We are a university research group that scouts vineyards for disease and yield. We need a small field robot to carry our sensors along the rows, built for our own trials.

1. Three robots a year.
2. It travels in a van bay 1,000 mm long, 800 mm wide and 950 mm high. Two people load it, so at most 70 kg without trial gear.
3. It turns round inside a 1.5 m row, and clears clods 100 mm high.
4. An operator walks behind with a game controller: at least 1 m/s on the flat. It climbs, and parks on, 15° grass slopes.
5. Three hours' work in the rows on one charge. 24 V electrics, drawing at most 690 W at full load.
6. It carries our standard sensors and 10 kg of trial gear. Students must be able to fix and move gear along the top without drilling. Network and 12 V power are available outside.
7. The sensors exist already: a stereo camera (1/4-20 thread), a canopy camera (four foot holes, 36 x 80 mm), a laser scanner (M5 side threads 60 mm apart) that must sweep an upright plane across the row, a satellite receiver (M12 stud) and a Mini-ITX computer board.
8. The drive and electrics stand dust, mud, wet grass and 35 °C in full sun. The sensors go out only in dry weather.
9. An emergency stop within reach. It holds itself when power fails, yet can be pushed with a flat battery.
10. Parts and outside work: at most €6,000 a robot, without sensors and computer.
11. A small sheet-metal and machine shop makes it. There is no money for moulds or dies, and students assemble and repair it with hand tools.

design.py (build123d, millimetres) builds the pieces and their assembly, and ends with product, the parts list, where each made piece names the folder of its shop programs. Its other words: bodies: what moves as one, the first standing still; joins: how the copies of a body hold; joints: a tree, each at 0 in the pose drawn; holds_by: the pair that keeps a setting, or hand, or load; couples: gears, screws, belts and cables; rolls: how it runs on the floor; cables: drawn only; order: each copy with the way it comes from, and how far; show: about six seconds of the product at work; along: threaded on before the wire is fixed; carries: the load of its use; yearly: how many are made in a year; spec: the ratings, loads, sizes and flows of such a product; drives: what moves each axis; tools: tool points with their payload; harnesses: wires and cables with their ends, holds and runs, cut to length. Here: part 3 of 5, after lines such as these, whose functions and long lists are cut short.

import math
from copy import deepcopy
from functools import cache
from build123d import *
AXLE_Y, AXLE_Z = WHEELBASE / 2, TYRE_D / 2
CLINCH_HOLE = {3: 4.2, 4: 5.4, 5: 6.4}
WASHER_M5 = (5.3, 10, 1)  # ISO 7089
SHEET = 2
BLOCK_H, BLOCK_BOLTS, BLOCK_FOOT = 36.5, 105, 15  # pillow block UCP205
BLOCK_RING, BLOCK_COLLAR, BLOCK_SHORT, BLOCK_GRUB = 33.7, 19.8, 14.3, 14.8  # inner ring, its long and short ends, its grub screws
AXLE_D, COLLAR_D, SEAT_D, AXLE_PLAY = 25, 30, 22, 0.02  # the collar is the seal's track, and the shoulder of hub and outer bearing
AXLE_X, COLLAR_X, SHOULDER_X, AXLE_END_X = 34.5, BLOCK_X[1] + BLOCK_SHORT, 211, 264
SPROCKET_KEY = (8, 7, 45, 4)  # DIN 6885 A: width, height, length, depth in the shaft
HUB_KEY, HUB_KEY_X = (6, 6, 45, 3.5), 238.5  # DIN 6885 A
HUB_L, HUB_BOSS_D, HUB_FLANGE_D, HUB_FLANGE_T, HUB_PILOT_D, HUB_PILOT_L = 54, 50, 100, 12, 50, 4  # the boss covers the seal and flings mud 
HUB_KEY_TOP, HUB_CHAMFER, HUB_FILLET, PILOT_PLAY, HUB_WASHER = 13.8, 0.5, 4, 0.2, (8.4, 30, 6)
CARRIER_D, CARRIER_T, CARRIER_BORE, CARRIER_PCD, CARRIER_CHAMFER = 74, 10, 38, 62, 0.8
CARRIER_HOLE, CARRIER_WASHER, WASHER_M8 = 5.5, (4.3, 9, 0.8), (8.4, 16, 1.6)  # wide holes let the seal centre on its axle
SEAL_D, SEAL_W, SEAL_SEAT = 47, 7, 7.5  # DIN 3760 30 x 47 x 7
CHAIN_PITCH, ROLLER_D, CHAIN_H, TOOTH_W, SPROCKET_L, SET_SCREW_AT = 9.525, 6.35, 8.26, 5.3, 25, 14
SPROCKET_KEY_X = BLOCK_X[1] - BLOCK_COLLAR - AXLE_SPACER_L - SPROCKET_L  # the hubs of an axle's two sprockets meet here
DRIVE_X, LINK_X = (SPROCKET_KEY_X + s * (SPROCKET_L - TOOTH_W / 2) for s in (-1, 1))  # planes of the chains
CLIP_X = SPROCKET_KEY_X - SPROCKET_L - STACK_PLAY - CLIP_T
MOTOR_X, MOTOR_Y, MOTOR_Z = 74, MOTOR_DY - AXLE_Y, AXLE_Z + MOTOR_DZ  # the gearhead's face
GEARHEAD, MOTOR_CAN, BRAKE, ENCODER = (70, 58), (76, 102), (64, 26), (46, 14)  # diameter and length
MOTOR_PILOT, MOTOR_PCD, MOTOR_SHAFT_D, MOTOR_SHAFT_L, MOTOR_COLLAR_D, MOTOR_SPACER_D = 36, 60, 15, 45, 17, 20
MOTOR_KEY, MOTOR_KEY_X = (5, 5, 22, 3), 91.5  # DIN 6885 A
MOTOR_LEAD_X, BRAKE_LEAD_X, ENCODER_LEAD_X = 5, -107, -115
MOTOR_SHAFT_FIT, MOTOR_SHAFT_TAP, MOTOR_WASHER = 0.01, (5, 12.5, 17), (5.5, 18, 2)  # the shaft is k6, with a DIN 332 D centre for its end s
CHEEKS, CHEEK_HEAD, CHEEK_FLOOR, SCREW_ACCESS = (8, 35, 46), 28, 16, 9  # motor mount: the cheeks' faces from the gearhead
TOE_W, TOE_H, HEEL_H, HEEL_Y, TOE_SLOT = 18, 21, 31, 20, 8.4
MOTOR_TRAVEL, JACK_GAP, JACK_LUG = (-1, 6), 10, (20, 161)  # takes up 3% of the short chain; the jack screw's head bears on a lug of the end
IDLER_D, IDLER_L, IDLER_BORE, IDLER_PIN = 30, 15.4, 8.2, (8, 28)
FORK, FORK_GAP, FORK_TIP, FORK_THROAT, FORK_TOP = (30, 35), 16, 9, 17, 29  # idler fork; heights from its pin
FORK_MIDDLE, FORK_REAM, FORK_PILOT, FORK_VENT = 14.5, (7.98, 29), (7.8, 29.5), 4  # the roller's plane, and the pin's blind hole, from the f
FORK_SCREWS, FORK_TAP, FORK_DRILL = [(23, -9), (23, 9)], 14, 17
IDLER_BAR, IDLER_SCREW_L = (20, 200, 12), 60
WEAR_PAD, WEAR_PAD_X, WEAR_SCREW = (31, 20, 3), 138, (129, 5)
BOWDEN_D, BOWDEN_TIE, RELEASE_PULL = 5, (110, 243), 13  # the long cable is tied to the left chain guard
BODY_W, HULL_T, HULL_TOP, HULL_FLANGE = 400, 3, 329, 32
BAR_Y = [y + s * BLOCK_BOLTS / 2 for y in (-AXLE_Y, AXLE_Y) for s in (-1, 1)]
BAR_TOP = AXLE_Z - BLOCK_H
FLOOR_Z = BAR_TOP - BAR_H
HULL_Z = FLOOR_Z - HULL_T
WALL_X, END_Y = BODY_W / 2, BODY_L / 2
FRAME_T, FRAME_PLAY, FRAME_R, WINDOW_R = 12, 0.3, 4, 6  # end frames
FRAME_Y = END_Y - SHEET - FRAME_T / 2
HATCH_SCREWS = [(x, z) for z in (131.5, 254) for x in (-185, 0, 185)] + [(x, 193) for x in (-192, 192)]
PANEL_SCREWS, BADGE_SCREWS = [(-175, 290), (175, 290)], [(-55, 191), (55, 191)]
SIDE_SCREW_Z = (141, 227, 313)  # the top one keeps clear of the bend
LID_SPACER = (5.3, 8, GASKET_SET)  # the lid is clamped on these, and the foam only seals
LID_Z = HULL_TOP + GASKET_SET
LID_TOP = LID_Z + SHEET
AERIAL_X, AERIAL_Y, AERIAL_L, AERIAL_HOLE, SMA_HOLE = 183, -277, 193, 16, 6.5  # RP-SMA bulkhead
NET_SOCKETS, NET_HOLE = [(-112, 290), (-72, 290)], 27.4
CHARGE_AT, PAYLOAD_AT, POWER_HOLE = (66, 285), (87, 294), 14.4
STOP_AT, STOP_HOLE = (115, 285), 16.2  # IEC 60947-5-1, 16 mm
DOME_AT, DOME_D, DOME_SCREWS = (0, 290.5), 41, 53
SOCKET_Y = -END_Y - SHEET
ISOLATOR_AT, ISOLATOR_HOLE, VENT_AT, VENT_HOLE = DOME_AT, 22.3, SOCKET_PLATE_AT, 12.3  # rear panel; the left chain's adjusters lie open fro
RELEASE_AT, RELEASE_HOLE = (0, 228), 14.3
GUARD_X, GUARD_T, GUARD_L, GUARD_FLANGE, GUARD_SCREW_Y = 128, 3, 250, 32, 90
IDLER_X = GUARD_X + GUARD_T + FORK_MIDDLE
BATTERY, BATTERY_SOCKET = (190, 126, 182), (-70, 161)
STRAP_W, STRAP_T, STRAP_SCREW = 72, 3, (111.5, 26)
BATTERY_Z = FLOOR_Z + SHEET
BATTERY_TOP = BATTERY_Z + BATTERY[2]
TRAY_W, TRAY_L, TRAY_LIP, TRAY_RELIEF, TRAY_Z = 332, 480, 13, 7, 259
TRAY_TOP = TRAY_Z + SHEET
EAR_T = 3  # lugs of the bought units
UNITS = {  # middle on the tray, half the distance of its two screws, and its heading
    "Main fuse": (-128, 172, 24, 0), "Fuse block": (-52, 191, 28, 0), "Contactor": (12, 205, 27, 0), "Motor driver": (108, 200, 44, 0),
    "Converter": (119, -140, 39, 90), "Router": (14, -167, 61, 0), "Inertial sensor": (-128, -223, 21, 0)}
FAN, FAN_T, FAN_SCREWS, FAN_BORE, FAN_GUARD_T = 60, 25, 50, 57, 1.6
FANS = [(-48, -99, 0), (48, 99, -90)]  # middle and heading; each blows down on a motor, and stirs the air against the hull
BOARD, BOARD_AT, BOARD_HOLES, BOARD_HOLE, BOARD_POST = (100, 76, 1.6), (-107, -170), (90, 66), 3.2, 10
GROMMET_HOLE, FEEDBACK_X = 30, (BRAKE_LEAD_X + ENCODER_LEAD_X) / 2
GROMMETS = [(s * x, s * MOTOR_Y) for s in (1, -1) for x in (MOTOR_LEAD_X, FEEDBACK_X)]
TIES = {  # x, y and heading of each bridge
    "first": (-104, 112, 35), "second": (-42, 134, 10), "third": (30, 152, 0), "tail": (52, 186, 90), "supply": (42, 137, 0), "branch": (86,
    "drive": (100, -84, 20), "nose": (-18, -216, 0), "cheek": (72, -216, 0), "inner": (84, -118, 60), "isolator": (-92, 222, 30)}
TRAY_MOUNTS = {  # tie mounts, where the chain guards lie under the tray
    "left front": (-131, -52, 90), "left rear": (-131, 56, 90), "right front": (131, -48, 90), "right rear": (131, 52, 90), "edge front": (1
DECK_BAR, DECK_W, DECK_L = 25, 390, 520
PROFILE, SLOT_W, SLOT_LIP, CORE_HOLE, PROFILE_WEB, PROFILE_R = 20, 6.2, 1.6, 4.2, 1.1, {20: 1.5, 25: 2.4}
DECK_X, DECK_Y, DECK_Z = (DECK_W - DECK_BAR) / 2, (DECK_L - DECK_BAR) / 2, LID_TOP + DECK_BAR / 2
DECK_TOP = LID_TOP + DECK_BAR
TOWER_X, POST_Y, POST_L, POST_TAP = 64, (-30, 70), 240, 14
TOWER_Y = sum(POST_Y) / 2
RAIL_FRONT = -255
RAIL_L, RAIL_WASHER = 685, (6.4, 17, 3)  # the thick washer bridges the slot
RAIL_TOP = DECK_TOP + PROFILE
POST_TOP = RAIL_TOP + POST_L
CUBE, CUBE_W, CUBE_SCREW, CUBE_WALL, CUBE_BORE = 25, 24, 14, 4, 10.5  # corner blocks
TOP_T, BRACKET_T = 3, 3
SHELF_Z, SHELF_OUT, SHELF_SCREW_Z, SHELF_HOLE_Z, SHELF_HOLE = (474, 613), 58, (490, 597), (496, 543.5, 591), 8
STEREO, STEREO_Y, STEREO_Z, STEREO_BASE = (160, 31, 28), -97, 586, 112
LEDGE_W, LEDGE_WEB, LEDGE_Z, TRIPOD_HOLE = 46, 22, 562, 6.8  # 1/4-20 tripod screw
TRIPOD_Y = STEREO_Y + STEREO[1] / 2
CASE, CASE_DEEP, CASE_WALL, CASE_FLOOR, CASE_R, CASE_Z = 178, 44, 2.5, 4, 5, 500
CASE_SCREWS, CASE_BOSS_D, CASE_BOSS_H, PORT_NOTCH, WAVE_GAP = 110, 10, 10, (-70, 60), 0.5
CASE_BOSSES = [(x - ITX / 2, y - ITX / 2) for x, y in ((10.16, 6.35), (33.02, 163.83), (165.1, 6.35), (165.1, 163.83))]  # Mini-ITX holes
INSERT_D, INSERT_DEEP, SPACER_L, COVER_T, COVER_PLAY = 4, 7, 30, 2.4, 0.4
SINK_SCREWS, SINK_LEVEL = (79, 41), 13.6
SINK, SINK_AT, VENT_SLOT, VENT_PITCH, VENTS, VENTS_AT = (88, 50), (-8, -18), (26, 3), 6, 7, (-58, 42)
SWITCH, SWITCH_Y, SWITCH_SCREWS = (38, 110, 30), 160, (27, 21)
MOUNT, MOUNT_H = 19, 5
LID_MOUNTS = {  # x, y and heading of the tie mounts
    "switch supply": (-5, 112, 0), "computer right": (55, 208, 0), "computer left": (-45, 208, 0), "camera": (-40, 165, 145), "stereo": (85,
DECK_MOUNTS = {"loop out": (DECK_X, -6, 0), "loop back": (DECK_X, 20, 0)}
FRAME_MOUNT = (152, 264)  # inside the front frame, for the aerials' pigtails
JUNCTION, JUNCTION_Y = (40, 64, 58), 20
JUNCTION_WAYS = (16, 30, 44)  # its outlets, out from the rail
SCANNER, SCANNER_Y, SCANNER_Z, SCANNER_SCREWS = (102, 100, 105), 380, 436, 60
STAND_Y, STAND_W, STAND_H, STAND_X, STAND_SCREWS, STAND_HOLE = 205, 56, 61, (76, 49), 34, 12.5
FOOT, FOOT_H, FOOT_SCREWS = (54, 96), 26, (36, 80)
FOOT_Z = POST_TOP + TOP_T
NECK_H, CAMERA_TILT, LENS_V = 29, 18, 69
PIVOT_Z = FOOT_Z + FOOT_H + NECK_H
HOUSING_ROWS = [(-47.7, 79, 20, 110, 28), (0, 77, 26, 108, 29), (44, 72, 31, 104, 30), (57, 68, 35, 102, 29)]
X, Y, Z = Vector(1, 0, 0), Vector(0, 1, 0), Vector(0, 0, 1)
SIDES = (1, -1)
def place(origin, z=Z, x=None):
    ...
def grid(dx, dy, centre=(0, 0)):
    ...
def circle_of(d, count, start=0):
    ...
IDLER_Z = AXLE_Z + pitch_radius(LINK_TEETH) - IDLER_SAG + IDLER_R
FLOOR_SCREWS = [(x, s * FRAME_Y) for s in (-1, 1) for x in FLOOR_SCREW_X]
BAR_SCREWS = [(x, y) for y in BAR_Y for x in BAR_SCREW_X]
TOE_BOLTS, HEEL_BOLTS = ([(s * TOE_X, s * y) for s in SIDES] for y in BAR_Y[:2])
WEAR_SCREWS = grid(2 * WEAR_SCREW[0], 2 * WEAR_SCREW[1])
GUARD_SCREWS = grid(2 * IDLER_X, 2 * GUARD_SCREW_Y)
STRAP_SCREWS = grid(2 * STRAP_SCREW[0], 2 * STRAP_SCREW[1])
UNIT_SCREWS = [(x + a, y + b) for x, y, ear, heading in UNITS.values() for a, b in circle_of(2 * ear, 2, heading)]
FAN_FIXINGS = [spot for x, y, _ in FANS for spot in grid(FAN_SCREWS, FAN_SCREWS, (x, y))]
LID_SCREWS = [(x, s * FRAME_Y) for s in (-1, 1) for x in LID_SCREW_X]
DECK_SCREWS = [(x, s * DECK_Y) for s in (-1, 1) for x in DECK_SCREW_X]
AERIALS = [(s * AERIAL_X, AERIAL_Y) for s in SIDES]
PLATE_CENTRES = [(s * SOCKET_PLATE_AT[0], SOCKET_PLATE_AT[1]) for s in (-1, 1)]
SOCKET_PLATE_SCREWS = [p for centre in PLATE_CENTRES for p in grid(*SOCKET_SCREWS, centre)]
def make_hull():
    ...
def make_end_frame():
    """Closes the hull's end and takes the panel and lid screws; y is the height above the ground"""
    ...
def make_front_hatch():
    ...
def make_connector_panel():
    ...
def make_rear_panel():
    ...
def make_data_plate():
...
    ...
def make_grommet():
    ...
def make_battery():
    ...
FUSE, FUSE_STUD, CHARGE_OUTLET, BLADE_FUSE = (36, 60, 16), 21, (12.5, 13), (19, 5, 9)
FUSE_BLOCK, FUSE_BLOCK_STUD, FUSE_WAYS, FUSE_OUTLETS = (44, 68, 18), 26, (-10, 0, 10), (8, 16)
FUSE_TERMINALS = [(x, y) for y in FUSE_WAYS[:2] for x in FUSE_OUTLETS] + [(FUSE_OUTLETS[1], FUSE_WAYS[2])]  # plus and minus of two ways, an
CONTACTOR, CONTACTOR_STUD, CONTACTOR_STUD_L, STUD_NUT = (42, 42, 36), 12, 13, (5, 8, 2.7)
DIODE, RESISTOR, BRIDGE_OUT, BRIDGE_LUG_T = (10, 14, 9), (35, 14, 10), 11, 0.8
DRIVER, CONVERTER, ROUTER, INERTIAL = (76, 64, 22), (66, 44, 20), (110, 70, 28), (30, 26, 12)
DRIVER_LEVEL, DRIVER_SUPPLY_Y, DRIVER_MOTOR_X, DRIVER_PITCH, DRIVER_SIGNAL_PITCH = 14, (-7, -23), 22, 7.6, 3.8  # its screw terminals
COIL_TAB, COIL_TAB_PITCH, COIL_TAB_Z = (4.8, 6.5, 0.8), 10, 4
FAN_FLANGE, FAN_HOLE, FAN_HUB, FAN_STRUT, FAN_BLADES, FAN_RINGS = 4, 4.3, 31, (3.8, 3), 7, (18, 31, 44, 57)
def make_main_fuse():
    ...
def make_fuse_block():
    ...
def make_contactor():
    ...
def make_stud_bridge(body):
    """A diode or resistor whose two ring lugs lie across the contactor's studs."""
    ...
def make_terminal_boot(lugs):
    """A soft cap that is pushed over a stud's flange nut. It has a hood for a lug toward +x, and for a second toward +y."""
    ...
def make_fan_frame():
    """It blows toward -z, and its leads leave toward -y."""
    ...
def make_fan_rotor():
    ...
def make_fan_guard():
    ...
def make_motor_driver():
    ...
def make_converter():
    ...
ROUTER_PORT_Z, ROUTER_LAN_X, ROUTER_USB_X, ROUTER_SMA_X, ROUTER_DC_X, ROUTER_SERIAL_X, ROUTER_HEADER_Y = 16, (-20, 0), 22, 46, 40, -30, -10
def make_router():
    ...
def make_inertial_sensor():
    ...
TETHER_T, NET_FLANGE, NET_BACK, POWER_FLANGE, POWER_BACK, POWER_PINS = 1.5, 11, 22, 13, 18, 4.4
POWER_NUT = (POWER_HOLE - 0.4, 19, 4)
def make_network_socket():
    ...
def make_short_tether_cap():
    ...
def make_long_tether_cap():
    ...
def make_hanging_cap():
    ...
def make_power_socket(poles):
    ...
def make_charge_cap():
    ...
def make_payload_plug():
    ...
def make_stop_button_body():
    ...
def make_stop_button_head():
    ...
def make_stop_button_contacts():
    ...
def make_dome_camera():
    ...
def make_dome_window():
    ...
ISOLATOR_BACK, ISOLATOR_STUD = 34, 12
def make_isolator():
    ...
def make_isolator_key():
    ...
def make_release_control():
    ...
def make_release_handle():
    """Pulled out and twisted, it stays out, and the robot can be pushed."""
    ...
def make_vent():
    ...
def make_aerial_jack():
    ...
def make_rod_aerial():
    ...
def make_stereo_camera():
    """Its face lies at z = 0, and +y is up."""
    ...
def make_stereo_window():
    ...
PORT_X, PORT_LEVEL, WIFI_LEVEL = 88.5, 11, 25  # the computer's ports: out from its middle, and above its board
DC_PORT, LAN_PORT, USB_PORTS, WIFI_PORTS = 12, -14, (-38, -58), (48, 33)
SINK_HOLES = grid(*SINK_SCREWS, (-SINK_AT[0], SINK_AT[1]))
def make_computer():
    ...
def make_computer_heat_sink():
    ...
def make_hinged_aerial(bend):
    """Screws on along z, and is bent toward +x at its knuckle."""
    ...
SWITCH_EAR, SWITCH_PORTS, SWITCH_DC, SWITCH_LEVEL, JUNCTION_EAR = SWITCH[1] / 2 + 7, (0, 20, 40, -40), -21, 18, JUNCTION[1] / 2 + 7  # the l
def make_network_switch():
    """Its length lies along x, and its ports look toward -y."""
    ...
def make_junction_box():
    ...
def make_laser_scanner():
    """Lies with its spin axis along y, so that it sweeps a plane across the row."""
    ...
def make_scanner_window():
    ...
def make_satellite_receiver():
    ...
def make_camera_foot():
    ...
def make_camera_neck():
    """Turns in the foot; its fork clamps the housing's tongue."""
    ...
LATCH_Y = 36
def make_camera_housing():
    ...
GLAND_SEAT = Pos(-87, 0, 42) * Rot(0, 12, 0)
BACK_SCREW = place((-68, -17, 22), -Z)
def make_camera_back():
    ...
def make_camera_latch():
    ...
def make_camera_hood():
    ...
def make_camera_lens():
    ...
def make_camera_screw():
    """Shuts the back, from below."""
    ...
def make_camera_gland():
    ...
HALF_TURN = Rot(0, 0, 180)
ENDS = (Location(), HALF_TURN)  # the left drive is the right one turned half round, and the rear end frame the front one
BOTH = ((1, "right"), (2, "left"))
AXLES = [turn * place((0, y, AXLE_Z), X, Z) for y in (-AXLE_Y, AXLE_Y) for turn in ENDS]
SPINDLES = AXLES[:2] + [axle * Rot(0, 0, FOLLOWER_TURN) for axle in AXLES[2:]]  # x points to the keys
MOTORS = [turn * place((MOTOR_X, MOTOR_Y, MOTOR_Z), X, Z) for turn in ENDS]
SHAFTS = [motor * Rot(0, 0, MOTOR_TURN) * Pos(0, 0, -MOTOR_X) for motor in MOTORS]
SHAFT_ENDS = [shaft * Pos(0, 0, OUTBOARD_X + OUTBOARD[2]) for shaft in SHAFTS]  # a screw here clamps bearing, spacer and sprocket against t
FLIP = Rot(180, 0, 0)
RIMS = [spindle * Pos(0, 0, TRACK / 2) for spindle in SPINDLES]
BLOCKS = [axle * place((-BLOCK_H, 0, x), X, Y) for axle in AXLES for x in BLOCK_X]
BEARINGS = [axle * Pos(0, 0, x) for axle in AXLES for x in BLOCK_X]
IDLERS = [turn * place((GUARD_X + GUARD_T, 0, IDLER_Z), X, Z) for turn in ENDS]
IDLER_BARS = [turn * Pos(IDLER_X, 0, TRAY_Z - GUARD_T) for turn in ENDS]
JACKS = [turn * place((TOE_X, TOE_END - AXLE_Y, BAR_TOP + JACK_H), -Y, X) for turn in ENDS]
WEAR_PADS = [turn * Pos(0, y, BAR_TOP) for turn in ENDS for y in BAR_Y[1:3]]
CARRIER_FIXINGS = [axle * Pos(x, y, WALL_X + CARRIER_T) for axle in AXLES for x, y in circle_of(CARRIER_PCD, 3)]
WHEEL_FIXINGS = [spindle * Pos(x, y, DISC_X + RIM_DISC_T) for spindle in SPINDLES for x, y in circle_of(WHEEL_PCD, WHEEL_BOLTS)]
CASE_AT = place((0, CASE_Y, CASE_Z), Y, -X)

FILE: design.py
COMPUTER_AT = CASE_AT * Pos(0, 0, CASE_BOSS_H)
COVER_AT = COMPUTER_AT * Pos(0, 0, 1.6 + SPACER_L)
CAMERA_AT = Pos(0, TOWER_Y, PIVOT_Z) * Rot(0, -CAMERA_TILT, 0)
SWITCH_X, JUNCTION_X, JUNCTION_Z = -DECK_X, TOWER_X + PROFILE / 2, DECK_TOP + PROFILE / 2
POSTS = [(s * TOWER_X, y) for y in POST_Y for s in SIDES]
CUBES = [Location((x, y + math.copysign(PROFILE / 2, y - TOWER_Y), RAIL_TOP), (0, 0, 180 * (y < TOWER_Y))) for x, y in POSTS]
CORNERS = {up: [place((s * (DECK_W / 2 + SHEET), s * up * (DECK_L / 2 + SHEET), DECK_Z), Z * up, X * -s) for s in (up, -up)] for up in SIDES}


def each(frames, *spots):
    return [frame * spot for frame in frames for spot in spots]


def level(spots, z, way=Z):
    return [place((x, y, z), way, X) for x, y in spots]


def front(spots, y=-END_Y, way=-Y):
    return [place((x, y, z), way, X) for x, z in spots]


def key_seat(key, station, shaft_d):
    return place((shaft_d / 2 - key[3], 0, station), X, Z)


def on_key(key, station, shaft_d):
    return place((shaft_d / 2 + key[1] - key[3] + 6, 0, station), X)


# M5 screws in hammer nuts: z points out of the slot, and x along it
SLOT_SCREWS = {
    "lid": level(DECK_SCREWS, LID_Z, -Z),
    "corners": [spot for up in SIDES for spot in each(CORNERS[up], *corner_screws(up))],
    "scanner": [place((x, y, RAIL_TOP + SHEET), Z, Y) for x, y in grid(2 * TOWER_X, SCANNER_SCREWS, (0, SCANNER_Y))],
    "switch": [place((SWITCH_X, SWITCH_Y + s * SWITCH_EAR, DECK_TOP + SHEET), Z, Y) for s in SIDES],
    "junction": [place((JUNCTION_X + SHEET, JUNCTION_Y + s * JUNCTION_EAR, JUNCTION_Z), X, Y) for s in SIDES]}
BRACKET_SCREWS = {
    "ledge": [place((s * TOWER_X, LEDGE_Y - BRACKET_T, STEREO_Z), -Y, Z) for s in SIDES],
    "bumper": [place((x, y, DECK_TOP - BRACKET_T), -Z, Y) for x, y in grid(2 * TOWER_X, SCANNER_SCREWS, (0, SCANNER_Y))],
    "stand": [place((x, y, RAIL_TOP + BRACKET_T), Z, Y) for x, y in grid(2 * TOWER_X, STAND_SCREWS, (0, STAND_Y))]}
SHELF_SCREWS = [place((-TOWER_W / 2 - BRACKET_T, y, z), -X, Z) for y in POST_Y for z in SHELF_SCREW_Z]
CUBE_SCREWS = each(CUBES, place((0, CUBE_SCREW, CUBE_WALL), Z, Y), place((0, CUBE_WALL, CUBE_SCREW), Y, Z))
CASE_FIXINGS = [CASE_AT * place((x, y, CASE_FLOOR), Z, Y) for x, y in grid(2 * TOWER_X, CASE_SCREWS)]
RAIL_SCREWS = level(grid(2 * TOWER_X, 2 * DECK_Y), RAIL_TOP)
SLOT_NUTS = {use: each(spots, Pos(0, 0, -grip - SLOT_LIP)) for use, spots, grip in [
    *[(use, spots, SHEET) for use, spots in SLOT_SCREWS.items()], *[(use, spots, BRACKET_T) for use, spots in BRACKET_SCREWS.items()],
    ("shelf", SHELF_SCREWS, BRACKET_T), ("blocks", CUBE_SCREWS, CUBE_WALL), ("case", CASE_FIXINGS, CASE_FLOOR), ("rails", RAIL_SCREWS, PROFILE)]}
CLINCH_M3 = {"badge": front(BADGE_SCREWS, SHEET - END_Y, Y)}
CLINCH_M4 = {
    "hull": each(AXLES, *level(circle_of(CARRIER_PCD, 3), WALL_X - HULL_T, -Z)),
    "tray": level(UNIT_SCREWS + FAN_FIXINGS, TRAY_Z, -Z),
    "top": level(grid(*FOOT_SCREWS, (0, TOWER_Y)), POST_TOP, -Z)}

CLINCH_M5 = {
    "hull": level(STRAP_SCREWS, HULL_Z, -Z),
    "tray": level(STRAP_SCREWS, TRAY_Z, -Z),
    "right guard": level(GUARD_SCREWS[:2], FLOOR_Z + GUARD_T),
    "left guard": level(GUARD_SCREWS[2:], FLOOR_Z + GUARD_T)}
GRUB_SCREWS = each(BEARINGS, *[Rot(0, 0, turn) * place(((AXLE_D - AXLE_PLAY) / 2 + 6, 0, -BLOCK_GRUB), X) for turn in GRUB_TURNS])
SET_SCREWS = {
    "link": each(SPINDLES, on_key(SPROCKET_KEY, LINK_X - SET_SCREW_AT, AXLE_D)),
    "drive": each(SPINDLES[:2], on_key(SPROCKET_KEY, DRIVE_X + SET_SCREW_AT, AXLE_D)),
    "motor": each(SHAFTS, on_key(MOTOR_KEY, DRIVE_X - SET_SCREW_AT, MOTOR_SHAFT_D))}
WASHERS_M5 = {"posts": level(POSTS, FOOT_Z), "shelf": SHELF_SCREWS, **{f"{side} idler": each([IDLERS[k - 1]], *level(FORK_SCREWS, -GUARD_T, -Z)) for k, side in BOTH}}
CAP_SCREWS = {
    **{use: each(spots, Pos(0, 0, WASHER_M5[2])) for use, spots in WASHERS_M5.items() if use != "shelf"},
    **{f"{side} motor": each([MOTORS[k - 1]], *level(circle_of(MOTOR_PCD, 4, 45), CHEEKS[0])) for k, side in BOTH}}
BODY_SCREWS = {
    "frames": [place((x, y, z), X * x) for x, y in grid(BODY_W, 2 * FRAME_Y) for z in SIDE_SCREW_Z] + level(FLOOR_SCREWS, HULL_Z, -Z),
    "pads": each(WEAR_PADS, *level(WEAR_SCREWS[:2], WEAR_PAD[2])),
    "hatch": front(HATCH_SCREWS),
    "rear": front(HATCH_SCREWS, END_Y, Y),
    "camera": level(grid(*FOOT_SCREWS, (0, TOWER_Y)), FOOT_Z + 5)}
SHORT_SCREWS = {
    "scanner sides": [place((x, y, SCANNER_Z), X * x) for x, y in grid(SCANNER[0] + 2 * SHEET, SCANNER_SCREWS, (0, SCANNER_Y))],
    **SLOT_SCREWS, **BRACKET_SCREWS}
LONG_SCREWS = {
    "front": front(PANEL_SCREWS), "rear": front(PANEL_SCREWS, END_Y, Y), "cradle": level(STRAP_SCREWS, BATTERY_Z), "blocks": CUBE_SCREWS,
    "guards": level(GUARD_SCREWS, HULL_Z, -Z), **{f"{side} shaft": [SHAFT_ENDS[k - 1] * Pos(0, 0, MOTOR_WASHER[2])] for k, side in BOTH}}
SMALL_SCREWS = {
    "badge": front(BADGE_SCREWS),
    "board": level(grid(*BOARD_HOLES, BOARD_AT), TRAY_Z + BOARD_POST + BOARD[2]),
    "sink": each([COMPUTER_AT], *level(SINK_HOLES, SINK_LEVEL + SHEET)),
    "cover": each([COVER_AT], *level(CASE_BOSSES, COVER_T))}


def spread(uses):
    return [spot for spots in uses.values() for spot in spots]


def on_tray(unit):
    return Pos(*UNITS[unit][:2], TRAY_TOP) * Rot(0, 0, UNITS[unit][3])


def on_panel(spot, y=SOCKET_Y):
    return front([spot], y)[0]


def behind(spot):
    return front([spot], -END_Y, Y)[0]


def on_rear(spot):
    return front([spot], END_Y, Y)[0]


def on_fan(k):
    x, y, heading = FANS[k - 1]
    return Pos(x, y, TRAY_TOP) * Rot(0, 0, heading)


LUG_T = 1.2
BRIDGE_TOP = CONTACTOR[2] + 2 * BRIDGE_LUG_T
CONTACTOR_STUDS, CONTACTOR_LUGS = [(0, s * CONTACTOR_STUD) for s in SIDES], BRIDGE_TOP + STUD_NUT[2]
STUDS = {"Main fuse": level([(0, s * FUSE_STUD) for s in SIDES], FUSE[2]), "Fuse block": level([(0, s * FUSE_BLOCK_STUD) for s in SIDES], FUSE_BLOCK[2]),
         "Contactor": level(CONTACTOR_STUDS, CONTACTOR_LUGS), "Isolator": level([(0, s * ISOLATOR_STUD) for s in SIDES], -ISOLATOR_BACK, -Z)}
LUG_HEADINGS = {  # of the lugs on each stud, from the lowest up
    "fuse out": [45], "fuse in": [-65], "block plus": [0, 90], "block minus": [-90, 0], "contactor in": [160], "contactor out": [-20], "isolator in": [180], "isolator out": [180]}
STUD_SEATS = dict(zip(LUG_HEADINGS, [(on_tray(unit) if unit in UNITS else on_rear(ISOLATOR_AT)) * spot for unit, spots in STUDS.items() for spot in spots]))
LUGS = {name: [STUD_SEATS[name] * Pos(0, 0, k * LUG_T) * Rot(0, 0, heading) for k, heading in enumerate(headings)] for name, headings in LUG_HEADINGS.items()}
STUD_NUTS = [lugs[-1] * Pos(0, 0, LUG_T) for lugs in LUGS.values()]
BOOTS = {count: {name: lugs[0] * Pos(0, 0, -STUD_NUT[2] * ("contactor" in name)) for name, lugs in LUGS.items() if len(lugs) == count} for count in (1, 2)}
TIE_MOUNTS = {  # what each sticks to, and its place, with x along the cable
    **{name: (seat, Location((x, y, z), (0, 0, heading))) for mounts, seat, z in ((TRAY_MOUNTS, "Electronics tray-1", TRAY_TOP), (LID_MOUNTS, "Lid-1", LID_TOP), (DECK_MOUNTS, "Deck side member-1", DECK_TOP))
       for name, (x, y, heading) in mounts.items()},
    **{f"{side} aerial": ("End frame-1", place((s * FRAME_MOUNT[0], FRAME_T / 2 - FRAME_Y, FRAME_MOUNT[1]), Y, X)) for (_, side), s in zip(BOTH, SIDES)},
    "Bowden cable": ("Chain guard-2", place((-GUARD_X, *BOWDEN_TIE), X, Y))}


if __name__ == "__main__":
    assembly = Compound(children=[
        Pos(0, 0, HULL_Z) * make_hull(),  # Hull-1
        *[turn * on_panel((0, 0), -FRAME_Y) * make_end_frame() for turn in ENDS],  # End frame
        on_panel((0, 0), SHEET - END_Y) * make_front_hatch(),  # Front hatch-1
        on_panel((0, 0), SHEET - END_Y) * make_connector_panel(),  # Connector panel-1
        HALF_TURN * on_panel((0, 0), SHEET - END_Y) * make_rear_panel(),  # Rear panel-1
        on_panel(PLATE_CENTRES[0], -END_Y) * make_data_plate(),  # Data plate-1
        on_panel(PLATE_CENTRES[1], -END_Y) * make_power_plate(),  # Power plate-1
        Pos(0, 0, HULL_TOP) * make_lid_gasket(),  # Lid gasket-1
        *[spot * make_washer(*LID_SPACER) for spot in level(LID_SCREWS, HULL_TOP)],  # Lid spacer
        Pos(0, 0, LID_Z) * make_lid(),  # Lid-1
        *[spot * make_lid_screw() for spot in level(LID_SCREWS, LID_TOP) + level(STRAP_SCREWS, TRAY_TOP + STRAP_T)],  # Lid screw
        *[Pos(0, y, BAR_TOP) * make_floor_stiffener() for y in BAR_Y],  # Floor stiffener
        *[spot * Pos(WEAR_PAD_X, 0, 0) * make_wear_pad() for spot in WEAR_PADS],  # Wear pad

        *[spindle * Pos(0, 0, AXLE_X) * make_axle() for spindle in SPINDLES],  # Axle
        *[spot * make_pillow_block_housing() for spot in BLOCKS],  # Pillow block housing
        *[spot * make_pillow_block_outer_ring() for spot in BEARINGS],  # Pillow block outer ring
        *[spot * make_pillow_block_inner_ring() for spot in BEARINGS],  # Pillow block inner ring
        *[spot * make_set_screw() for spot in GRUB_SCREWS],  # Pillow block grub screw
        *[block * Pos(s * BLOCK_BOLTS / 2, 0, BLOCK_FOOT) * make_washer(10.5, 20, 2) for block in BLOCKS for s in SIDES],  # Block washer
        *[block * Pos(s * BLOCK_BOLTS / 2, 0, BLOCK_FOOT + 2) * make_cap_screw(10, 30) for block in BLOCKS for s in SIDES],  # Block bolt, thread lock
        *[axle * Pos(0, 0, WALL_X) * make_seal_carrier() for axle in AXLES],  # Seal carrier
        *[axle * Pos(0, 0, WALL_X + CARRIER_T - SEAL_SEAT) * make_shaft_seal() for axle in AXLES],  # Shaft seal
        *[spot * make_washer(*CARRIER_WASHER) for spot in CARRIER_FIXINGS],  # Carrier washer
        *[spot * Pos(0, 0, CARRIER_WASHER[2]) * make_button_screw(4, 16) for spot in CARRIER_FIXINGS],  # Carrier screw, thread lock
        *[spindle * key_seat(SPROCKET_KEY, SPROCKET_KEY_X, AXLE_D) * make_key(SPROCKET_KEY) for spindle in SPINDLES],  # Sprocket key
        *[spindle * key_seat(HUB_KEY, HUB_KEY_X, SEAT_D) * make_key(HUB_KEY) for spindle in SPINDLES],  # Hub key
        *[spindle * Pos(0, 0, SPROCKET_KEY_X + SPROCKET_L) * make_axle_spacer() for spindle in SPINDLES],  # Axle spacer
        *[spindle * Pos(0, 0, LINK_X) * FLIP * make_sprocket(*LINK_SPROCKET) for spindle in SPINDLES],  # Link sprocket
        *[spindle * Pos(0, 0, DRIVE_X) * make_sprocket(*DRIVE_SPROCKET) for spindle in SPINDLES[:2]],  # Drive sprocket
        *[spindle * Pos(0, 0, SPROCKET_KEY_X - SPROCKET_L) * make_axle_sleeve() for spindle in SPINDLES[2:]],  # Axle sleeve
        *[spindle * Pos(0, 0, CLIP_X) * make_circlip() for spindle in SPINDLES],  # Axle circlip
        *[spindle * Pos(0, 0, SHOULDER_X) * make_hub() for spindle in SPINDLES],  # Hub
        *[spindle * Pos(0, 0, SHOULDER_X + HUB_L) * make_washer(*HUB_WASHER) for spindle in SPINDLES],  # Hub washer
        *[spindle * Pos(0, 0, SHOULDER_X + HUB_L + HUB_WASHER[2]) * make_cap_screw(8, 20) for spindle in SPINDLES],  # Hub screw, thread lock
        *[spot * make_rim() for spot in RIMS],  # Rim
        *[place(spot.position, X, -Z) * make_tyre() for spot in RIMS],  # Tyre
        *[spot * VALVE_SEAT * make_tyre_valve() for spot in RIMS],  # Tyre valve
        *[spot * make_washer(*WASHER_M8) for spot in WHEEL_FIXINGS],  # Wheel washer
        *[spot * Pos(0, 0, WASHER_M8[2]) * make_cap_screw(8, 16) for spot in WHEEL_FIXINGS],  # Wheel screw, thread lock

        *[turn * Pos(MOTOR_X, -AXLE_Y, BAR_TOP) * make_motor_mount() for turn in ENDS],  # Motor mount
        *[spot * make_washer(*WASHER_M8) for spot in level(TOE_BOLTS, BAR_TOP + TOE_H) + level(HEEL_BOLTS, BAR_TOP + HEEL_H)],  # Mount washer
        *[spot * make_cap_screw(8, 35) for spot in level(TOE_BOLTS, BAR_TOP + TOE_H + WASHER_M8[2])],  # Toe bolt
        *[spot * make_cap_screw(8, 45) for spot in level(HEEL_BOLTS, BAR_TOP + HEEL_H + WASHER_M8[2])],  # Heel bolt
        *[spot * Pos(0, 0, JACK_GAP - HEX_HEAD[6][1]) * make_hex_bolt(6, 20) for spot in JACKS],  # Jack screw
        *[spot * make_nut(6, 10, 3.2) for spot in JACKS],  # Jack lock nut
        *[spot * make_gearhead() for spot in MOTORS],  # Gearhead
        *[spot * make_motor_section(MOTOR_CAN, CAN_AT) for spot in MOTORS],  # Motor
        *[spot * make_motor_brake() for spot in MOTORS],  # Motor brake
        *[spot * Pos(0, 0, LEVER_AT) * make_brake_lever() for spot in MOTORS],  # Brake lever
        *[spot * make_motor_section(ENCODER, ENCODER_AT) for spot in MOTORS],  # Motor encoder
        *[shaft * Pos(0, 0, MOTOR_X) * make_motor_shaft() for shaft in SHAFTS],  # Motor shaft
        *[shaft * key_seat(MOTOR_KEY, MOTOR_KEY_X, MOTOR_SHAFT_D) * make_key(MOTOR_KEY) for shaft in SHAFTS],  # Motor key
        *[shaft * Pos(0, 0, DRIVE_X) * FLIP * make_sprocket(*MOTOR_SPROCKET) for shaft in SHAFTS],  # Motor sprocket
        *[shaft * Pos(0, 0, MOTOR_SPACER_X) * make_motor_spacer() for shaft in SHAFTS],  # Motor spacer
        *[shaft * Pos(0, 0, OUTBOARD_X) * make_outboard_inner_ring() for shaft in SHAFTS],  # Outboard bearing inner ring
        *[shaft * Pos(0, 0, OUTBOARD_X) * make_outboard_outer_ring() for shaft in SHAFTS],  # Outboard bearing outer ring
        *[spot * make_washer(*MOTOR_WASHER) for spot in SHAFT_ENDS],  # Motor shaft washer
        *[turn * place((DRIVE_X, -AXLE_Y, AXLE_Z), X, Y) * make_chain(DRIVE_CHAIN) for turn in ENDS],  # Drive chain
        *[turn * place((LINK_X, -AXLE_Y, AXLE_Z), X, Y) * make_chain(LINK_CHAIN) for turn in ENDS],  # Link chain
        *[turn * Pos(GUARD_X, 0, FLOOR_Z) * make_chain_guard() for turn in ENDS],  # Chain guard
        *[spot * make_idler_fork() for spot in IDLERS],  # Idler fork
        *[spot * Pos(0, 0, FORK_MIDDLE - IDLER_L / 2) * make_idler_roller() for spot in IDLERS],  # Idler roller
        *[spot * Pos(0, 0, FORK_MIDDLE - IDLER_PIN[1] / 2) * make_dowel(*IDLER_PIN) for spot in IDLERS],  # Idler pin
        *[spot * make_idler_bar() for spot in IDLER_BARS],  # Idler bar
        *[turn * Pos(IDLER_X, 0, IDLER_Z + FORK_TOP + IDLER_SCREW_L) * make_hex_bolt(8, IDLER_SCREW_L) for turn in ENDS],  # Idler screw
        *[spot * Pos(0, 0, GUARD_T) * make_nut(8, 13, 6.8) for spot in IDLER_BARS],  # Idler lock nut

        Pos(0, 0, FLOOR_Z) * make_battery_cradle(),  # Battery cradle-1
        Pos(0, 0, BATTERY_Z) * make_battery(),  # Battery-1
        Pos(0, 0, BATTERY_TOP) * make_battery_pad(),  # Battery pad-1
        Pos(0, 0, TRAY_TOP) * make_battery_strap(),  # Battery strap-1
        Pos(0, 0, TRAY_Z) * make_electronics_tray(),  # Electronics tray-1
        *[spot * make_grommet() for spot in level(GROMMETS, TRAY_Z)],  # Grommet
        *[spot * make_washer(3, CLINCH_HOLE[3], BOARD_POST) for spot in level(grid(*BOARD_HOLES, BOARD_AT), TRAY_Z)],  # Board standoff
        Pos(*BOARD_AT, TRAY_Z + BOARD_POST) * make_controller_board(),  # Controller board-1
        on_tray("Main fuse") * make_main_fuse(),  # Main fuse-1
        on_tray("Fuse block") * make_fuse_block(),  # Fuse block-1
        on_tray("Contactor") * make_contactor(),  # Contactor-1
        on_tray("Contactor") * Pos(0, 0, CONTACTOR[2]) * make_stud_bridge(RESISTOR),  # Precharge resistor-1
        on_tray("Contactor") * Pos(0, 0, CONTACTOR[2] + BRIDGE_LUG_T) * HALF_TURN * make_stud_bridge(DIODE),  # Bypass diode-1
        *[on_tray("Contactor") * spot * make_nut(*STUD_NUT) for spot in level(CONTACTOR_STUDS, BRIDGE_TOP)],  # Contactor stud nut
        *[on_fan(k) * make_fan_frame() for k, _ in BOTH],  # Fan frame
        *[on_fan(k) * make_fan_rotor() for k, _ in BOTH],  # Fan rotor
        *[on_fan(k) * Pos(0, 0, FAN_T) * make_fan_guard() for k, _ in BOTH],  # Fan guard
        *[spot * make_button_screw(4, 35) for spot in level(FAN_FIXINGS, TRAY_TOP + FAN_T + FAN_GUARD_T)],  # Fan screw
        on_tray("Motor driver") * make_motor_driver(),  # Motor driver-1
        on_tray("Converter") * make_converter(),  # Converter-1
        on_tray("Router") * make_router(),  # Router-1
        on_tray("Inertial sensor") * make_inertial_sensor(),  # Inertial sensor-1
        *[spot * make_flange_nut(5) for spot in STUD_NUTS],  # Terminal nut
        *[spot * make_terminal_boot(1) for spot in BOOTS[1].values()],  # Terminal boot
        *[spot * make_terminal_boot(2) for spot in BOOTS[2].values()],  # Twin terminal boot

        *[on_panel(spot) * make_network_socket() for spot in NET_SOCKETS],  # Network socket
        *[behind(spot) * make_ring_nut(NET_HOLE - 0.4, 33, 6) for spot in NET_SOCKETS],  # Network socket nut
        on_panel(NET_SOCKETS[0]) * make_short_tether_cap(),  # Cap on short tether-1
        on_panel(NET_SOCKETS[1]) * make_long_tether_cap(),  # Cap on long tether-1
        on_panel(CHARGE_AT) * make_power_socket(3),  # Charge socket-1
        on_panel(PAYLOAD_AT) * make_power_socket(2),  # Payload socket-1
        behind(CHARGE_AT) * make_ring_nut(*POWER_NUT),  # Charge socket nut-1
        behind(PAYLOAD_AT) * make_ring_nut(*POWER_NUT),  # Payload socket nut-1
        on_panel(CHARGE_AT) * Rot(0, 0, -60) * make_charge_cap(),  # Charge socket cap-1
        on_panel(PAYLOAD_AT) * make_hanging_cap(),  # Payload socket cap-1
        on_panel(PAYLOAD_AT) * make_payload_plug(),  # Payload plug-1
        on_panel(STOP_AT) * make_stop_button_body(),  # Emergency stop button body-1
        on_panel(STOP_AT) * make_stop_button_head(),  # Emergency stop button head-1
        behind(STOP_AT) * make_ring_nut(16, 20, 4),  # Emergency stop button nut-1
        on_panel(STOP_AT) * make_stop_button_contacts(),  # Emergency stop button contacts-1
        on_panel(DOME_AT, -END_Y) * make_dome_camera(),  # Dome camera-1
        on_panel(DOME_AT, -END_Y) * make_dome_window(),  # Dome window-1
        on_rear(ISOLATOR_AT) * make_isolator(),  # Isolator-1
        on_rear(ISOLATOR_AT) * make_ring_nut(22, 30, 5),  # Isolator nut-1
        on_rear(ISOLATOR_AT) * make_isolator_key(),  # Isolator key-1
        on_rear(RELEASE_AT) * make_release_control(),  # Brake release-1
        on_rear(RELEASE_AT) * make_nut(14, 19, 5),  # Brake release nut-1
        on_rear(RELEASE_AT) * make_release_handle(),  # Brake release handle-1
        on_rear(VENT_AT) * make_vent(),  # Vent-1
        on_panel(VENT_AT, END_Y - SHEET) * make_nut(12, 17, 5),  # Vent nut-1
        *[spot * make_aerial_jack() for spot in level(AERIALS, HULL_TOP - HULL_T)],  # Aerial jack
        *[spot * make_nut(6.35, 9, 2) for spot in level(AERIALS, HULL_TOP)],  # Aerial jack nut
        *[spot * make_rod_aerial() for spot in level(AERIALS, HULL_TOP + 2)],  # Rod aerial

        *[place((0, s * DECK_Y, DECK_Z), X, Z) * make_deck_cross_member() for s in (-1, 1)],  # Deck cross member
        *[place((s * DECK_X, 0, DECK_Z), Y, Z) * make_deck_side_member() for s in SIDES],  # Deck side member
        *[spot * make_corner_strap() for spot in CORNERS[1]],  # Corner strap
        *[spot * make_mirrored_corner_strap() for spot in CORNERS[-1]],  # Mirrored corner strap
        *[place((s * TOWER_X, RAIL_FRONT, RAIL_TOP - PROFILE / 2), Y, Z) * make_payload_rail() for s in SIDES],  # Payload rail
        *[spot * make_tower_post() for spot in level(POSTS, RAIL_TOP)],  # Tower post
        *[spot * make_corner_block() for spot in CUBES],  # Corner block
        Pos(0, TOWER_Y, POST_TOP) * make_top_plate(),  # Top plate-1
        Pos(-TOWER_W / 2, TOWER_Y, SHELF_Z[0]) * make_side_shelf(),  # Side shelf-1
        Pos(0, LEDGE_Y, LEDGE_Z) * make_camera_ledge(),  # Camera ledge-1
        Pos(0, TRIPOD_Y, LEDGE_Z) * make_camera_riser(),  # Camera riser-1
        on_panel((0, STEREO_Z), STEREO_Y) * make_stereo_camera(),  # Stereo camera-1
        on_panel((0, STEREO_Z), STEREO_Y) * make_stereo_window(),  # Stereo camera window-1
        place((0, TRIPOD_Y, LEDGE_Z - BRACKET_T), -Z) * make_button_screw(6.35, 19),  # Tripod screw-1
        CASE_AT * make_computer_case(),  # Computer case-1
        *[spot * make_washer(5.3, 10, WAVE_GAP) for spot in CASE_FIXINGS],  # Case spring washer
        *[spot * Pos(0, 0, WAVE_GAP) * make_button_screw(5, 10) for spot in CASE_FIXINGS],  # Case screw
        *[COMPUTER_AT * spot * make_case_insert() for spot in level(CASE_BOSSES, 0)],  # Case insert
        COMPUTER_AT * make_computer(),  # Computer-1
        COMPUTER_AT * Pos(-SINK_AT[0], SINK_AT[1], SINK_LEVEL) * make_computer_heat_sink(),  # Computer heat sink-1

        *[COMPUTER_AT * spot * make_case_spacer() for spot in level(CASE_BOSSES, 1.6)],  # Case spacer
        COVER_AT * make_computer_cover(),  # Computer cover-1
        COMPUTER_AT * place((-PORT_X, WIFI_PORTS[0], WIFI_LEVEL), -X, -Y) * Rot(0, 0, 50) * make_hinged_aerial(90),  # Upper computer aerial-1
        COMPUTER_AT * place((-PORT_X, WIFI_PORTS[1], WIFI_LEVEL), -X, -Y) * make_hinged_aerial(53),  # Lower computer aerial-1
        Location((SWITCH_X, SWITCH_Y, DECK_TOP), (0, 0, 90)) * make_network_switch(),  # Network switch-1
        place((JUNCTION_X, JUNCTION_Y, JUNCTION_Z), X, Y) * make_junction_box(),  # Junction box-1
        *[Pos(0, SCANNER_Y, RAIL_TOP) * turn * Pos(SCANNER[0] / 2, 0, 0) * make_scanner_angle() for turn in ENDS],  # Scanner angle
        Pos(0, SCANNER_Y, DECK_TOP - BRACKET_T) * make_scanner_bumper(),  # Scanner bumper-1
        Pos(0, SCANNER_Y, SCANNER_Z) * make_laser_scanner(),  # Laser scanner-1
        place((0, SCANNER_Y + SCANNER[1] / 2, SCANNER_Z), Y) * make_scanner_window(),  # Laser scanner window-1
        Pos(0, STAND_Y, RAIL_TOP) * make_receiver_stand(),  # Receiver stand-1
        Pos(0, STAND_Y, RAIL_TOP + STAND_H + BRACKET_T) * make_satellite_receiver(),  # Satellite receiver-1
        place((0, STAND_Y, RAIL_TOP + STAND_H), -Z) * make_nut(12, 17, 5),  # Receiver nut-1
        *[spot * make_tie_mount() for _, spot in TIE_MOUNTS.values()],  # Tie mount

        Pos(0, TOWER_Y, FOOT_Z) * make_camera_foot(),  # Camera foot-1
        Pos(0, TOWER_Y, FOOT_Z + FOOT_H) * make_camera_neck(),  # Camera neck-1
        CAMERA_AT * make_camera_housing(),  # Camera housing-1
        CAMERA_AT * make_camera_back(),  # Camera back-1
        CAMERA_AT * make_camera_hood(),  # Camera hood-1
        CAMERA_AT * place((HOUSING_ROWS[-1][0], 0, LENS_V), X) * make_camera_lens(),  # Camera lens-1
        *[CAMERA_AT * place((0, s * LATCH_Y, LENS_V - 1), Z * s, X) * make_camera_latch() for s in SIDES],  # Camera latch
        CAMERA_AT * GLAND_SEAT * make_camera_gland(),  # Camera gland-1
        CAMERA_AT * BACK_SCREW * make_camera_screw(),  # Camera back screw-1

        *[spot * make_button_screw(3, 6) for spot in spread(SMALL_SCREWS)],  # Screw M3x6
        *[spot * make_button_screw(3, 10) for spot in front(SOCKET_PLATE_SCREWS, SOCKET_Y)],  # Socket plate screw
        *[spot * make_button_screw(3, 20) for spot in front(grid(DOME_SCREWS, DOME_SCREWS, DOME_AT))],  # Dome screw
        *[spot * make_button_screw(4, 10) for spot in spread(BODY_SCREWS)],  # Screw M4x10, thread lock
        *[spot * make_button_screw(4, 8) for spot in level(UNIT_SCREWS, TRAY_TOP + EAR_T)],  # Unit screw
        *[spot * make_button_screw(5, 8) for spot in spread(SHORT_SCREWS)],  # Screw M5x8, thread lock
        *[spot * make_button_screw(5, 10) for spot in spread(LONG_SCREWS)],  # Screw M5x10, thread lock
        *[spot * Pos(0, 0, WASHER_M5[2]) * make_cap_screw(5, 10) for spot in SHELF_SCREWS],  # Shelf screw, thread lock
        *[spot * make_washer(*RAIL_WASHER) for spot in RAIL_SCREWS],  # Rail washer
        *[spot * Pos(0, 0, RAIL_WASHER[2]) * make_cap_screw(5, 30) for spot in RAIL_SCREWS],  # Rail screw, thread lock
        *[spot * make_button_screw(5, 16) for spot in level(GUARD_SCREWS, TRAY_TOP)],  # Tray screw, thread lock
        *[spot * make_washer(*WASHER_M5) for spot in spread(WASHERS_M5)],  # Washer M5
        *[spot * make_cap_screw(5, 16) for spot in spread(CAP_SCREWS)],  # Cap screw M5x16, thread lock
        *[spot * make_button_screw(6, 16) for spot in level(BAR_SCREWS, HULL_Z, -Z)],  # Stiffener screw, thread lock
        *[spot * make_set_screw() for spot in spread(SET_SCREWS)],  # Set screw, thread lock
        *[spot * make_hammer_nut() for spot in spread(SLOT_NUTS)],  # Hammer nut
        *[spot * make_clinch_nut(3) for spot in spread(CLINCH_M3)],  # Clinch nut M3
        *[spot * make_clinch_nut(4) for spot in spread(CLINCH_M4)],  # Clinch nut M4
        *[spot * make_clinch_nut(5) for spot in spread(CLINCH_M5)],  # Clinch nut M5
    ])


# ---------------------------------------------------------------- Wiring
#
# Rails
#   24 V, 30 A   battery (768 Wh) and its plug, 40 A fuse, isolator, fuse block; the contactor passes it on to the motor driver; 56 A at peak
#   24 V, 1 A    fuse block (3 A) to the controller's J1; from J9 and J10 on to the two fans
#   29 V, 5 A    charge socket, through a 7.5 A fuse to the battery's side of the isolator: it charges with the key out
#   12 V, 6.2 A  fuse block (7.5 A) and converter, which limits at 8 A: router, payload socket, junction box
#   5 V, 0.2 A   regulator on the controller: processor, encoders, inertial sensor
# Loads and inputs
#   motors             the driver's two channels, 13 A each and 26 A for 10 s, on leads that bear the fuse's 40 A; commands come from J6
#                      outside those peaks the controller limits the two to 560 W
#   brakes, encoders   J4 (right) and J5 (left); Q2 lifts the brakes
#   thermistors        one in each motor, on J4 and J5: the controller reports them, lowers the current from 100 C and stops at 120 C
#   stop button        J2, by the stop lead: it breaks the supply of the contactor's coil and of both brakes
#   charger            its plug links pole 3 to plus, and that, on J2, blocks the heartbeat
#   contactor          J3, through the brake release's switch; Q1 drops it 0.2 s after the heartbeat ends. When it is open, a diode
#                      across it returns braking current to the battery, and a resistor keeps the driver's capacitors charged
#   inertial sensor    J8; router: J7, with patch leads to both network sockets and pigtails to both rod aerials
#   dome camera        the router's USB port
#   canopy camera      the switch, which also powers it; laser scanner: network socket 2, power from the junction box
#   trial gear         the switch's fourth port and the junction box's second M8 socket, 20 W in all
#   stereo camera, satellite receiver   the computer's USB ports; the computer's fan runs from its own board
# The tray is wired on the bench. Motors, socket plates, release switch and battery plug into it, and two lugs go on the isolator.

BENCH, ON_PLATE, IN_HULL, INSIDE, OUTSIDE = "Controller board-1", "Emergency stop button contacts-1", "@electronics", "@rear panel", "Payload plug-1"
CAMERA_LEAD = CAMERA_AT * place((32, 0, 30), -Z)


def end(on, by, at, out, row=X, **more):
    return {"on": on, "by": by, "at": Vector(at), "out": Vector(out).normalized(), "row": row, **more}


def unit_end(unit, by, offset, out, row=X, **more):
    return end(f"{unit}-1", by, on_tray(unit).position + offset, out, row, **more)


def stud(unit, name, layer=0, **more):
    lug = LUGS[name][layer]
    return end(f"{unit}-1", "ring M5", lug.position, lug.x_axis.direction, lug.z_axis.direction, **more)


def controller(ref):
    return {"board": "Controller board-1", "ref": ref}


def tie(on, at, along=Y):
    return {"tie": on, "at": at, "along": along}


def tray_ties(**bundles):
    return {name: tie("Electronics tray-1", (*TIES[name][:2], TRAY_TOP + d / 2), X.rotate(Axis.Z, TIES[name][2])) for name, d in bundles.items()}


def harness(name, after, a, b, way, holds=None, cover=None, dressed=False, **conductors):
    run = {"via": ["a", *way, "b"], "dressed": dressed, **({"cover": cover} if cover else {})}
    return {"name": name, "after": after, "ends": {"a": a, "b": b}, "holds": holds or {}, "runs": [run], **conductors}


def loom(name, a, b, way, size, cores, holds=None, cover=None, after=BENCH):
    return harness(name, after, a, b, way, holds, cover, wires=[[net, f"a.{k}", f"b.{k}", f"{size} {colour}", amps] for k, (net, colour, amps) in enumerate(cores, 1)])


def heavy_lead(name, net, a, b, way, holds=None):
    return loom(name, a, b, way, "10 mm2 silicone", [(net, "black" if net == "GND" else "red", 30)], holds)


def ready_made(name, after, kind, d, a, b, way, holds=None, dressed=False):
    return harness(name, after, a, b, way, holds, dressed=dressed, cables=[{"kind": kind, "d": d, "from": "a", "to": "b"}])


def twin_cable(size, d, amps, ground="2"):
    return [{"kind": f"2x{size} black cable", "d": d, "from": "a", "to": "b", "cores": [["+12V", "1", "1", "red", amps], ["GND", ground, "2", "black", amps]]}]


def driver_terminal(x, y, out, **more):
    return unit_end("Motor driver", "ferrule", (x, y, DRIVER_LEVEL), out, Z.cross(out), **more)


def router_port(by, x):
    return unit_end("Router", by, (x, -ROUTER[1] / 2, ROUTER_PORT_Z), -Y)


def router_header(by, x):
    return unit_end("Router", by, (x, ROUTER_HEADER_Y, ROUTER[2]), Z)


PLUG_PAIRS = {  # where the tray's wiring parts from the rest: housing, mating face, the way to the tray's wires, and the two ends
    "right motor": ("Powerpole 2", (64, -98, TRAY_TOP + 6), (3, 1, 0), "Right motor feed.b", "Right motor leads.a"),
    "left motor": ("Powerpole 2", (44, 146, TRAY_TOP + 22), X, "Left motor feed.b", "Left motor leads.a"),
    "left feedback": ("Micro-Fit 2x4", (84, 139, TRAY_TOP + 38), -X, "Control loom.motor", "Left feedback leads.plug"),
    "left fan": ("JST SM 2", (-22, 82, TRAY_TOP + 5), -X, "Control loom.air", "Left fan lead.a"),
    "release": ("Micro-Fit 2", (52, 224, TRAY_TOP + 5), -Y, "Control loom.release", "Release lead.a"),
    "stop": ("Micro-Fit 3", (106, -216, TRAY_TOP + 5), -X, "Stop lead.b", "Button loom.plug"),
    "panel": ("Mini-Fit 2x2", (TIES["corner"][0], -176, TRAY_TOP + 6), Y, "Supply loom.panel", "Panel loom.plug")}


def plug(pair, s=1):
    """The tray's half of a pair, or with s = -1 the other."""
    by, at, out, *ends = PLUG_PAIRS[pair]
    out = Vector(out).normalized()
    return {"by": by, "at": at, "out": out * s, "row": out.cross(Z), "mates": ends[s > 0]}


def motor_leads(k, side, s, feed, holds, tail):
    """From the driver to a plug, and the motor's own leads from there on."""
    motor = end(f"Motor-{k}", "lead", (s * MOTOR_LEAD_X, s * MOTOR_Y, MOTOR_Z + MOTOR_CAN[0] / 2), Z, Y, pitch=6)
    driver, pair = driver_terminal(s * DRIVER_MOTOR_X, -DRIVER[1] / 2, -Y, pitch=DRIVER_PITCH), f"{side.lower()} motor"
    cores = [(f"M{k}A", "yellow", 13), (f"M{k}B", "blue", 13)]
    return [loom(f"{side} motor feed", driver, plug(pair), feed, "4 mm2 silicone", cores, holds, "twisted"),
            loom(f"{side} motor leads", plug(pair, -1), motor, tail, "4 mm2 silicone", cores, after=IN_HULL)]


def feedback_cores(side):
    """Net, the motor's lead, colour and amps, from pin 1 on. The thermistor's wires come out with the encoder's."""
    return [("SAFE", "brake.1", "orange", 0.3), ("BRAKE", "brake.2", "brown", 0.3), ("+5V", "encoder.1", "red", 0.03), (f"{side}_A", "encoder.2", "white", 0.01),
            (f"{side}_B", "encoder.3", "green", 0.01), ("GND", "encoder.4", "black", 0.03), (f"{side}_HEAT", "encoder.5", "pink", 0.01), ("GND", "encoder.6", "grey", 0.01)]


def feedback_leads(k, side, s, socket, way):
    """A motor's brake and encoder leads end in one plug, which passes the grommet."""
    ends = {name: end(f"Motor {name}-{k}", "lead", (s * x, s * MOTOR_Y, MOTOR_Z + size[0] / 2), Z, Y, pitch=2) for name, x, size in (("brake", BRAKE_LEAD_X, BRAKE), ("encoder", ENCODER_LEAD_X, ENCODER))}
    return {"name": f"{side} feedback leads", "after": IN_HULL, "ends": {"plug": socket, **ends}, "holds": {"fork": {"at": (s * FEEDBACK_X, s * MOTOR_Y, TRAY_TOP + 4), "along": Z}},
            "runs": [{"via": ["plug", *way, "fork"], "cover": "braid"}, ["fork", 29, "brake"], ["fork", 38, "encoder"]],
            "wires": [[net, f"plug.{pin}", to, f"AWG24 {colour}", amps] for pin, (net, to, colour, amps) in enumerate(feedback_cores(side.upper()), 1)]}


def fan_lead(k, side, socket, way):
    outlet = on_fan(k) * place((0, -FAN / 2, FAN_FLANGE / 2), -Y, X)
    fan = end(f"Fan frame-{k}", "lead", outlet.position, outlet.z_axis.direction, outlet.x_axis.direction, pitch=1.4)
    return loom(f"{side} fan lead", socket, fan, way, "AWG26", [("FANS", "red", 0.08), ("GND", "black", 0.08)])


def pigtail(k, side, s, way):
    return ready_made(f"{side} aerial pigtail", INSIDE, "coax RG316", 2.5, unit_end("Router", "SMA", (s * ROUTER_SMA_X, -ROUTER[1] / 2 - 6, ROUTER_PORT_Z), -Y),
                      end(f"Aerial jack-{k}", "lead", (s * AERIAL_X, AERIAL_Y, HULL_TOP - HULL_T - 9), -Z), way, mount_ties(2.5, f"{side.lower()} aerial"))


def fuse_terminals(spots):
    pins = [on_tray("Fuse block").position + (x, y, FUSE_BLOCK[2]) for x, y in spots]
    return end("Fuse block-1", "ferrule", sum(pins, Vector()) / len(pins), Z, pins={str(k): pin for k, pin in enumerate(pins, 1)})


def converter_leads(s):
    return unit_end("Converter", "lead", (s * CONVERTER[1] / 4, CONVERTER[0] / 2, 12), Y, pitch=4)


def network_socket(k, out):
    x, z = NET_SOCKETS[k - 1]
    return end(f"Network socket-{k}", "RJ45", (x, SOCKET_Y + (NET_BACK if out == Y else 3 - NET_FLANGE), z), out)


def power_socket(name, spot, poles, wired=(1, 2)):
    cups = {str(k): (on_panel(spot) * Pos(*circle_of(POWER_PINS, poles)[k - 1], -POWER_BACK)).position for k in wired}
    return end(f"{name} socket-1", "solder", sum(cups.values(), Vector()) / len(cups), Y, pins=cups)


def pairs(*rows):
    return [[net, f"{a}.{a_pin + k}", f"{b}.{b_pin + k}", f"{size} {colour}", amps]
            for plus, a, a_pin, b, b_pin, size, amps in rows for k, (net, colour) in enumerate([(plus, "red"), ("GND", "black")])]


def computer_port(by, height, **more):
    return end("Computer-1", by, (COMPUTER_AT * Pos(-PORT_X, height, PORT_LEVEL)).position, X, Z, **more)


def switch_port(by, along):
    return end("Network switch-1", by, (SWITCH_X + SWITCH[0] / 2, SWITCH_Y + along, DECK_TOP + SWITCH_LEVEL), X, Y)


def junction_lead(way, s, by="mould"):
    return end("Junction box-1", by, (JUNCTION_X + JUNCTION_WAYS[way], JUNCTION_Y + s * JUNCTION[1] / 2, JUNCTION_Z), Y * s)


def rail_tie(s, side, y, d):
    """Round the right (s = 1) or left rail, with the cable on its outer (side = 1) or inner face."""
    return tie(f"Payload rail-{1 if s > 0 else 2}", (s * (TOWER_X + side * (PROFILE + d) / 2), y, JUNCTION_Z))


def tie_mounts(*names):
    return [f"Tie mount-{list(TIE_MOUNTS).index(name) + 1}" for name in names]


def on_mount(name, d):
    return TIE_MOUNTS[name][1] * Pos(0, 0, MOUNT_H + d / 2)


def mount_ties(d, *names):
    return {name: tie(mount, on_mount(name, d).position, on_mount(name, d).x_axis.direction) for name, mount in zip(names, tie_mounts(*names))}


BATTERY_LEADS = {
    "name": "Battery leads", "after": BENCH,
    "ends": {"plug": end("Battery-1", "SB50", (BATTERY_SOCKET[0], BATTERY[1] / 2, BATTERY_Z + BATTERY_SOCKET[1]), Y, after="Battery strap-1"),
             "plus": stud("Main fuse", "fuse in"), "minus": stud("Fuse block", "block minus")},
    "runs": [["plug", 77, "plus"], ["plug", 65, "minus"]],
    "wires": [["BATTERY", "plug.1", "plus.1", "10 mm2 silicone red", 30], ["GND", "plug.2", "minus.1", "10 mm2 silicone black", 30]]}
CONTROL = {
    "name": "Control loom", "after": BENCH,
    "ends": {"inlet": controller("J1"), "switching": controller("J3"), "feedback": controller("J5"), "command": controller("J6"), "fans": controller("J10"), "block": fuse_terminals(FUSE_TERMINALS[:2]),
             "coil": unit_end("Contactor", "spade 4.8", (0, -CONTACTOR[1] / 2, COIL_TAB_Z), -Y, pitch=COIL_TAB_PITCH), "driver": driver_terminal(0, -DRIVER[1] / 2, -Y, pitch=DRIVER_SIGNAL_PITCH),
             "release": plug("release"), "motor": plug("left feedback"), "air": plug("left fan")},
    "holds": {"spread": {"at": (-92, -100, 298), "along": Y}, **mount_ties(8, "left front", "left rear"), **tray_ties(first=8, second=8, third=6.5, tail=2.8)},
    "runs": [["spread", 50, "feedback"], ["spread", 55, "switching"], {"via": ["spread", 105, (-76, -146, 316), "command"], "cover": "twisted"}, {"via": ["spread", 75, "left front"], "cover": "braid"},
             {"via": ["inlet", 110, (-140, -118, 300), "left front"], "cover": "twisted"}, {"via": ["fans", 125, (-152, -130, 298), "left front"], "cover": "twisted"},
             {"via": ["left front", 109, "left rear", 65, "first", 67, "second", 76, "third"], "cover": "braid"},
             ["second", 95, (-22, 148, 272), (-30, 164, 300), "block"], ["second", 75, (4, 150, 264), "coil"], ["first", 85, "air"], ["third", 48, "tail", 31, "release"],
             {"via": ["third", 92, (95, 146, 266), "driver"], "cover": "twisted"}, {"via": ["third", 65, "motor"], "cover": "braid"}],
    "wires": [*pairs(("VBAT", "block", 1, "inlet", 1, "AWG20", 1), ("FANS", "fans", 1, "air", 1, "AWG24", 0.08)),
              *[[net, f"feedback.{pin}", f"motor.{pin}", f"AWG24 {colour}", amps] for pin, (net, _, colour, amps) in enumerate(feedback_cores("LEFT"), 1)],
              ["SAFE", "switching.1", "release.1", "AWG24 orange", 0.17], ["ARMED", "release.2", "coil.1", "AWG24 yellow", 0.17], ["COIL", "switching.2", "coil.2", "AWG24 grey", 0.17],
              *[[net, f"command.{pin}", f"driver.{pin}", f"AWG24 {colour}", 0.01] for pin, (net, colour) in enumerate([("GND", "black"), ("DRIVER_TX", "blue"), ("DRIVER_RX", "violet")], 1)]]}
STOP_CORES = [("+24V", "red", 0.8), ("SAFE", "orange", 0.8), ("CHARGER", "white", 0.01)]
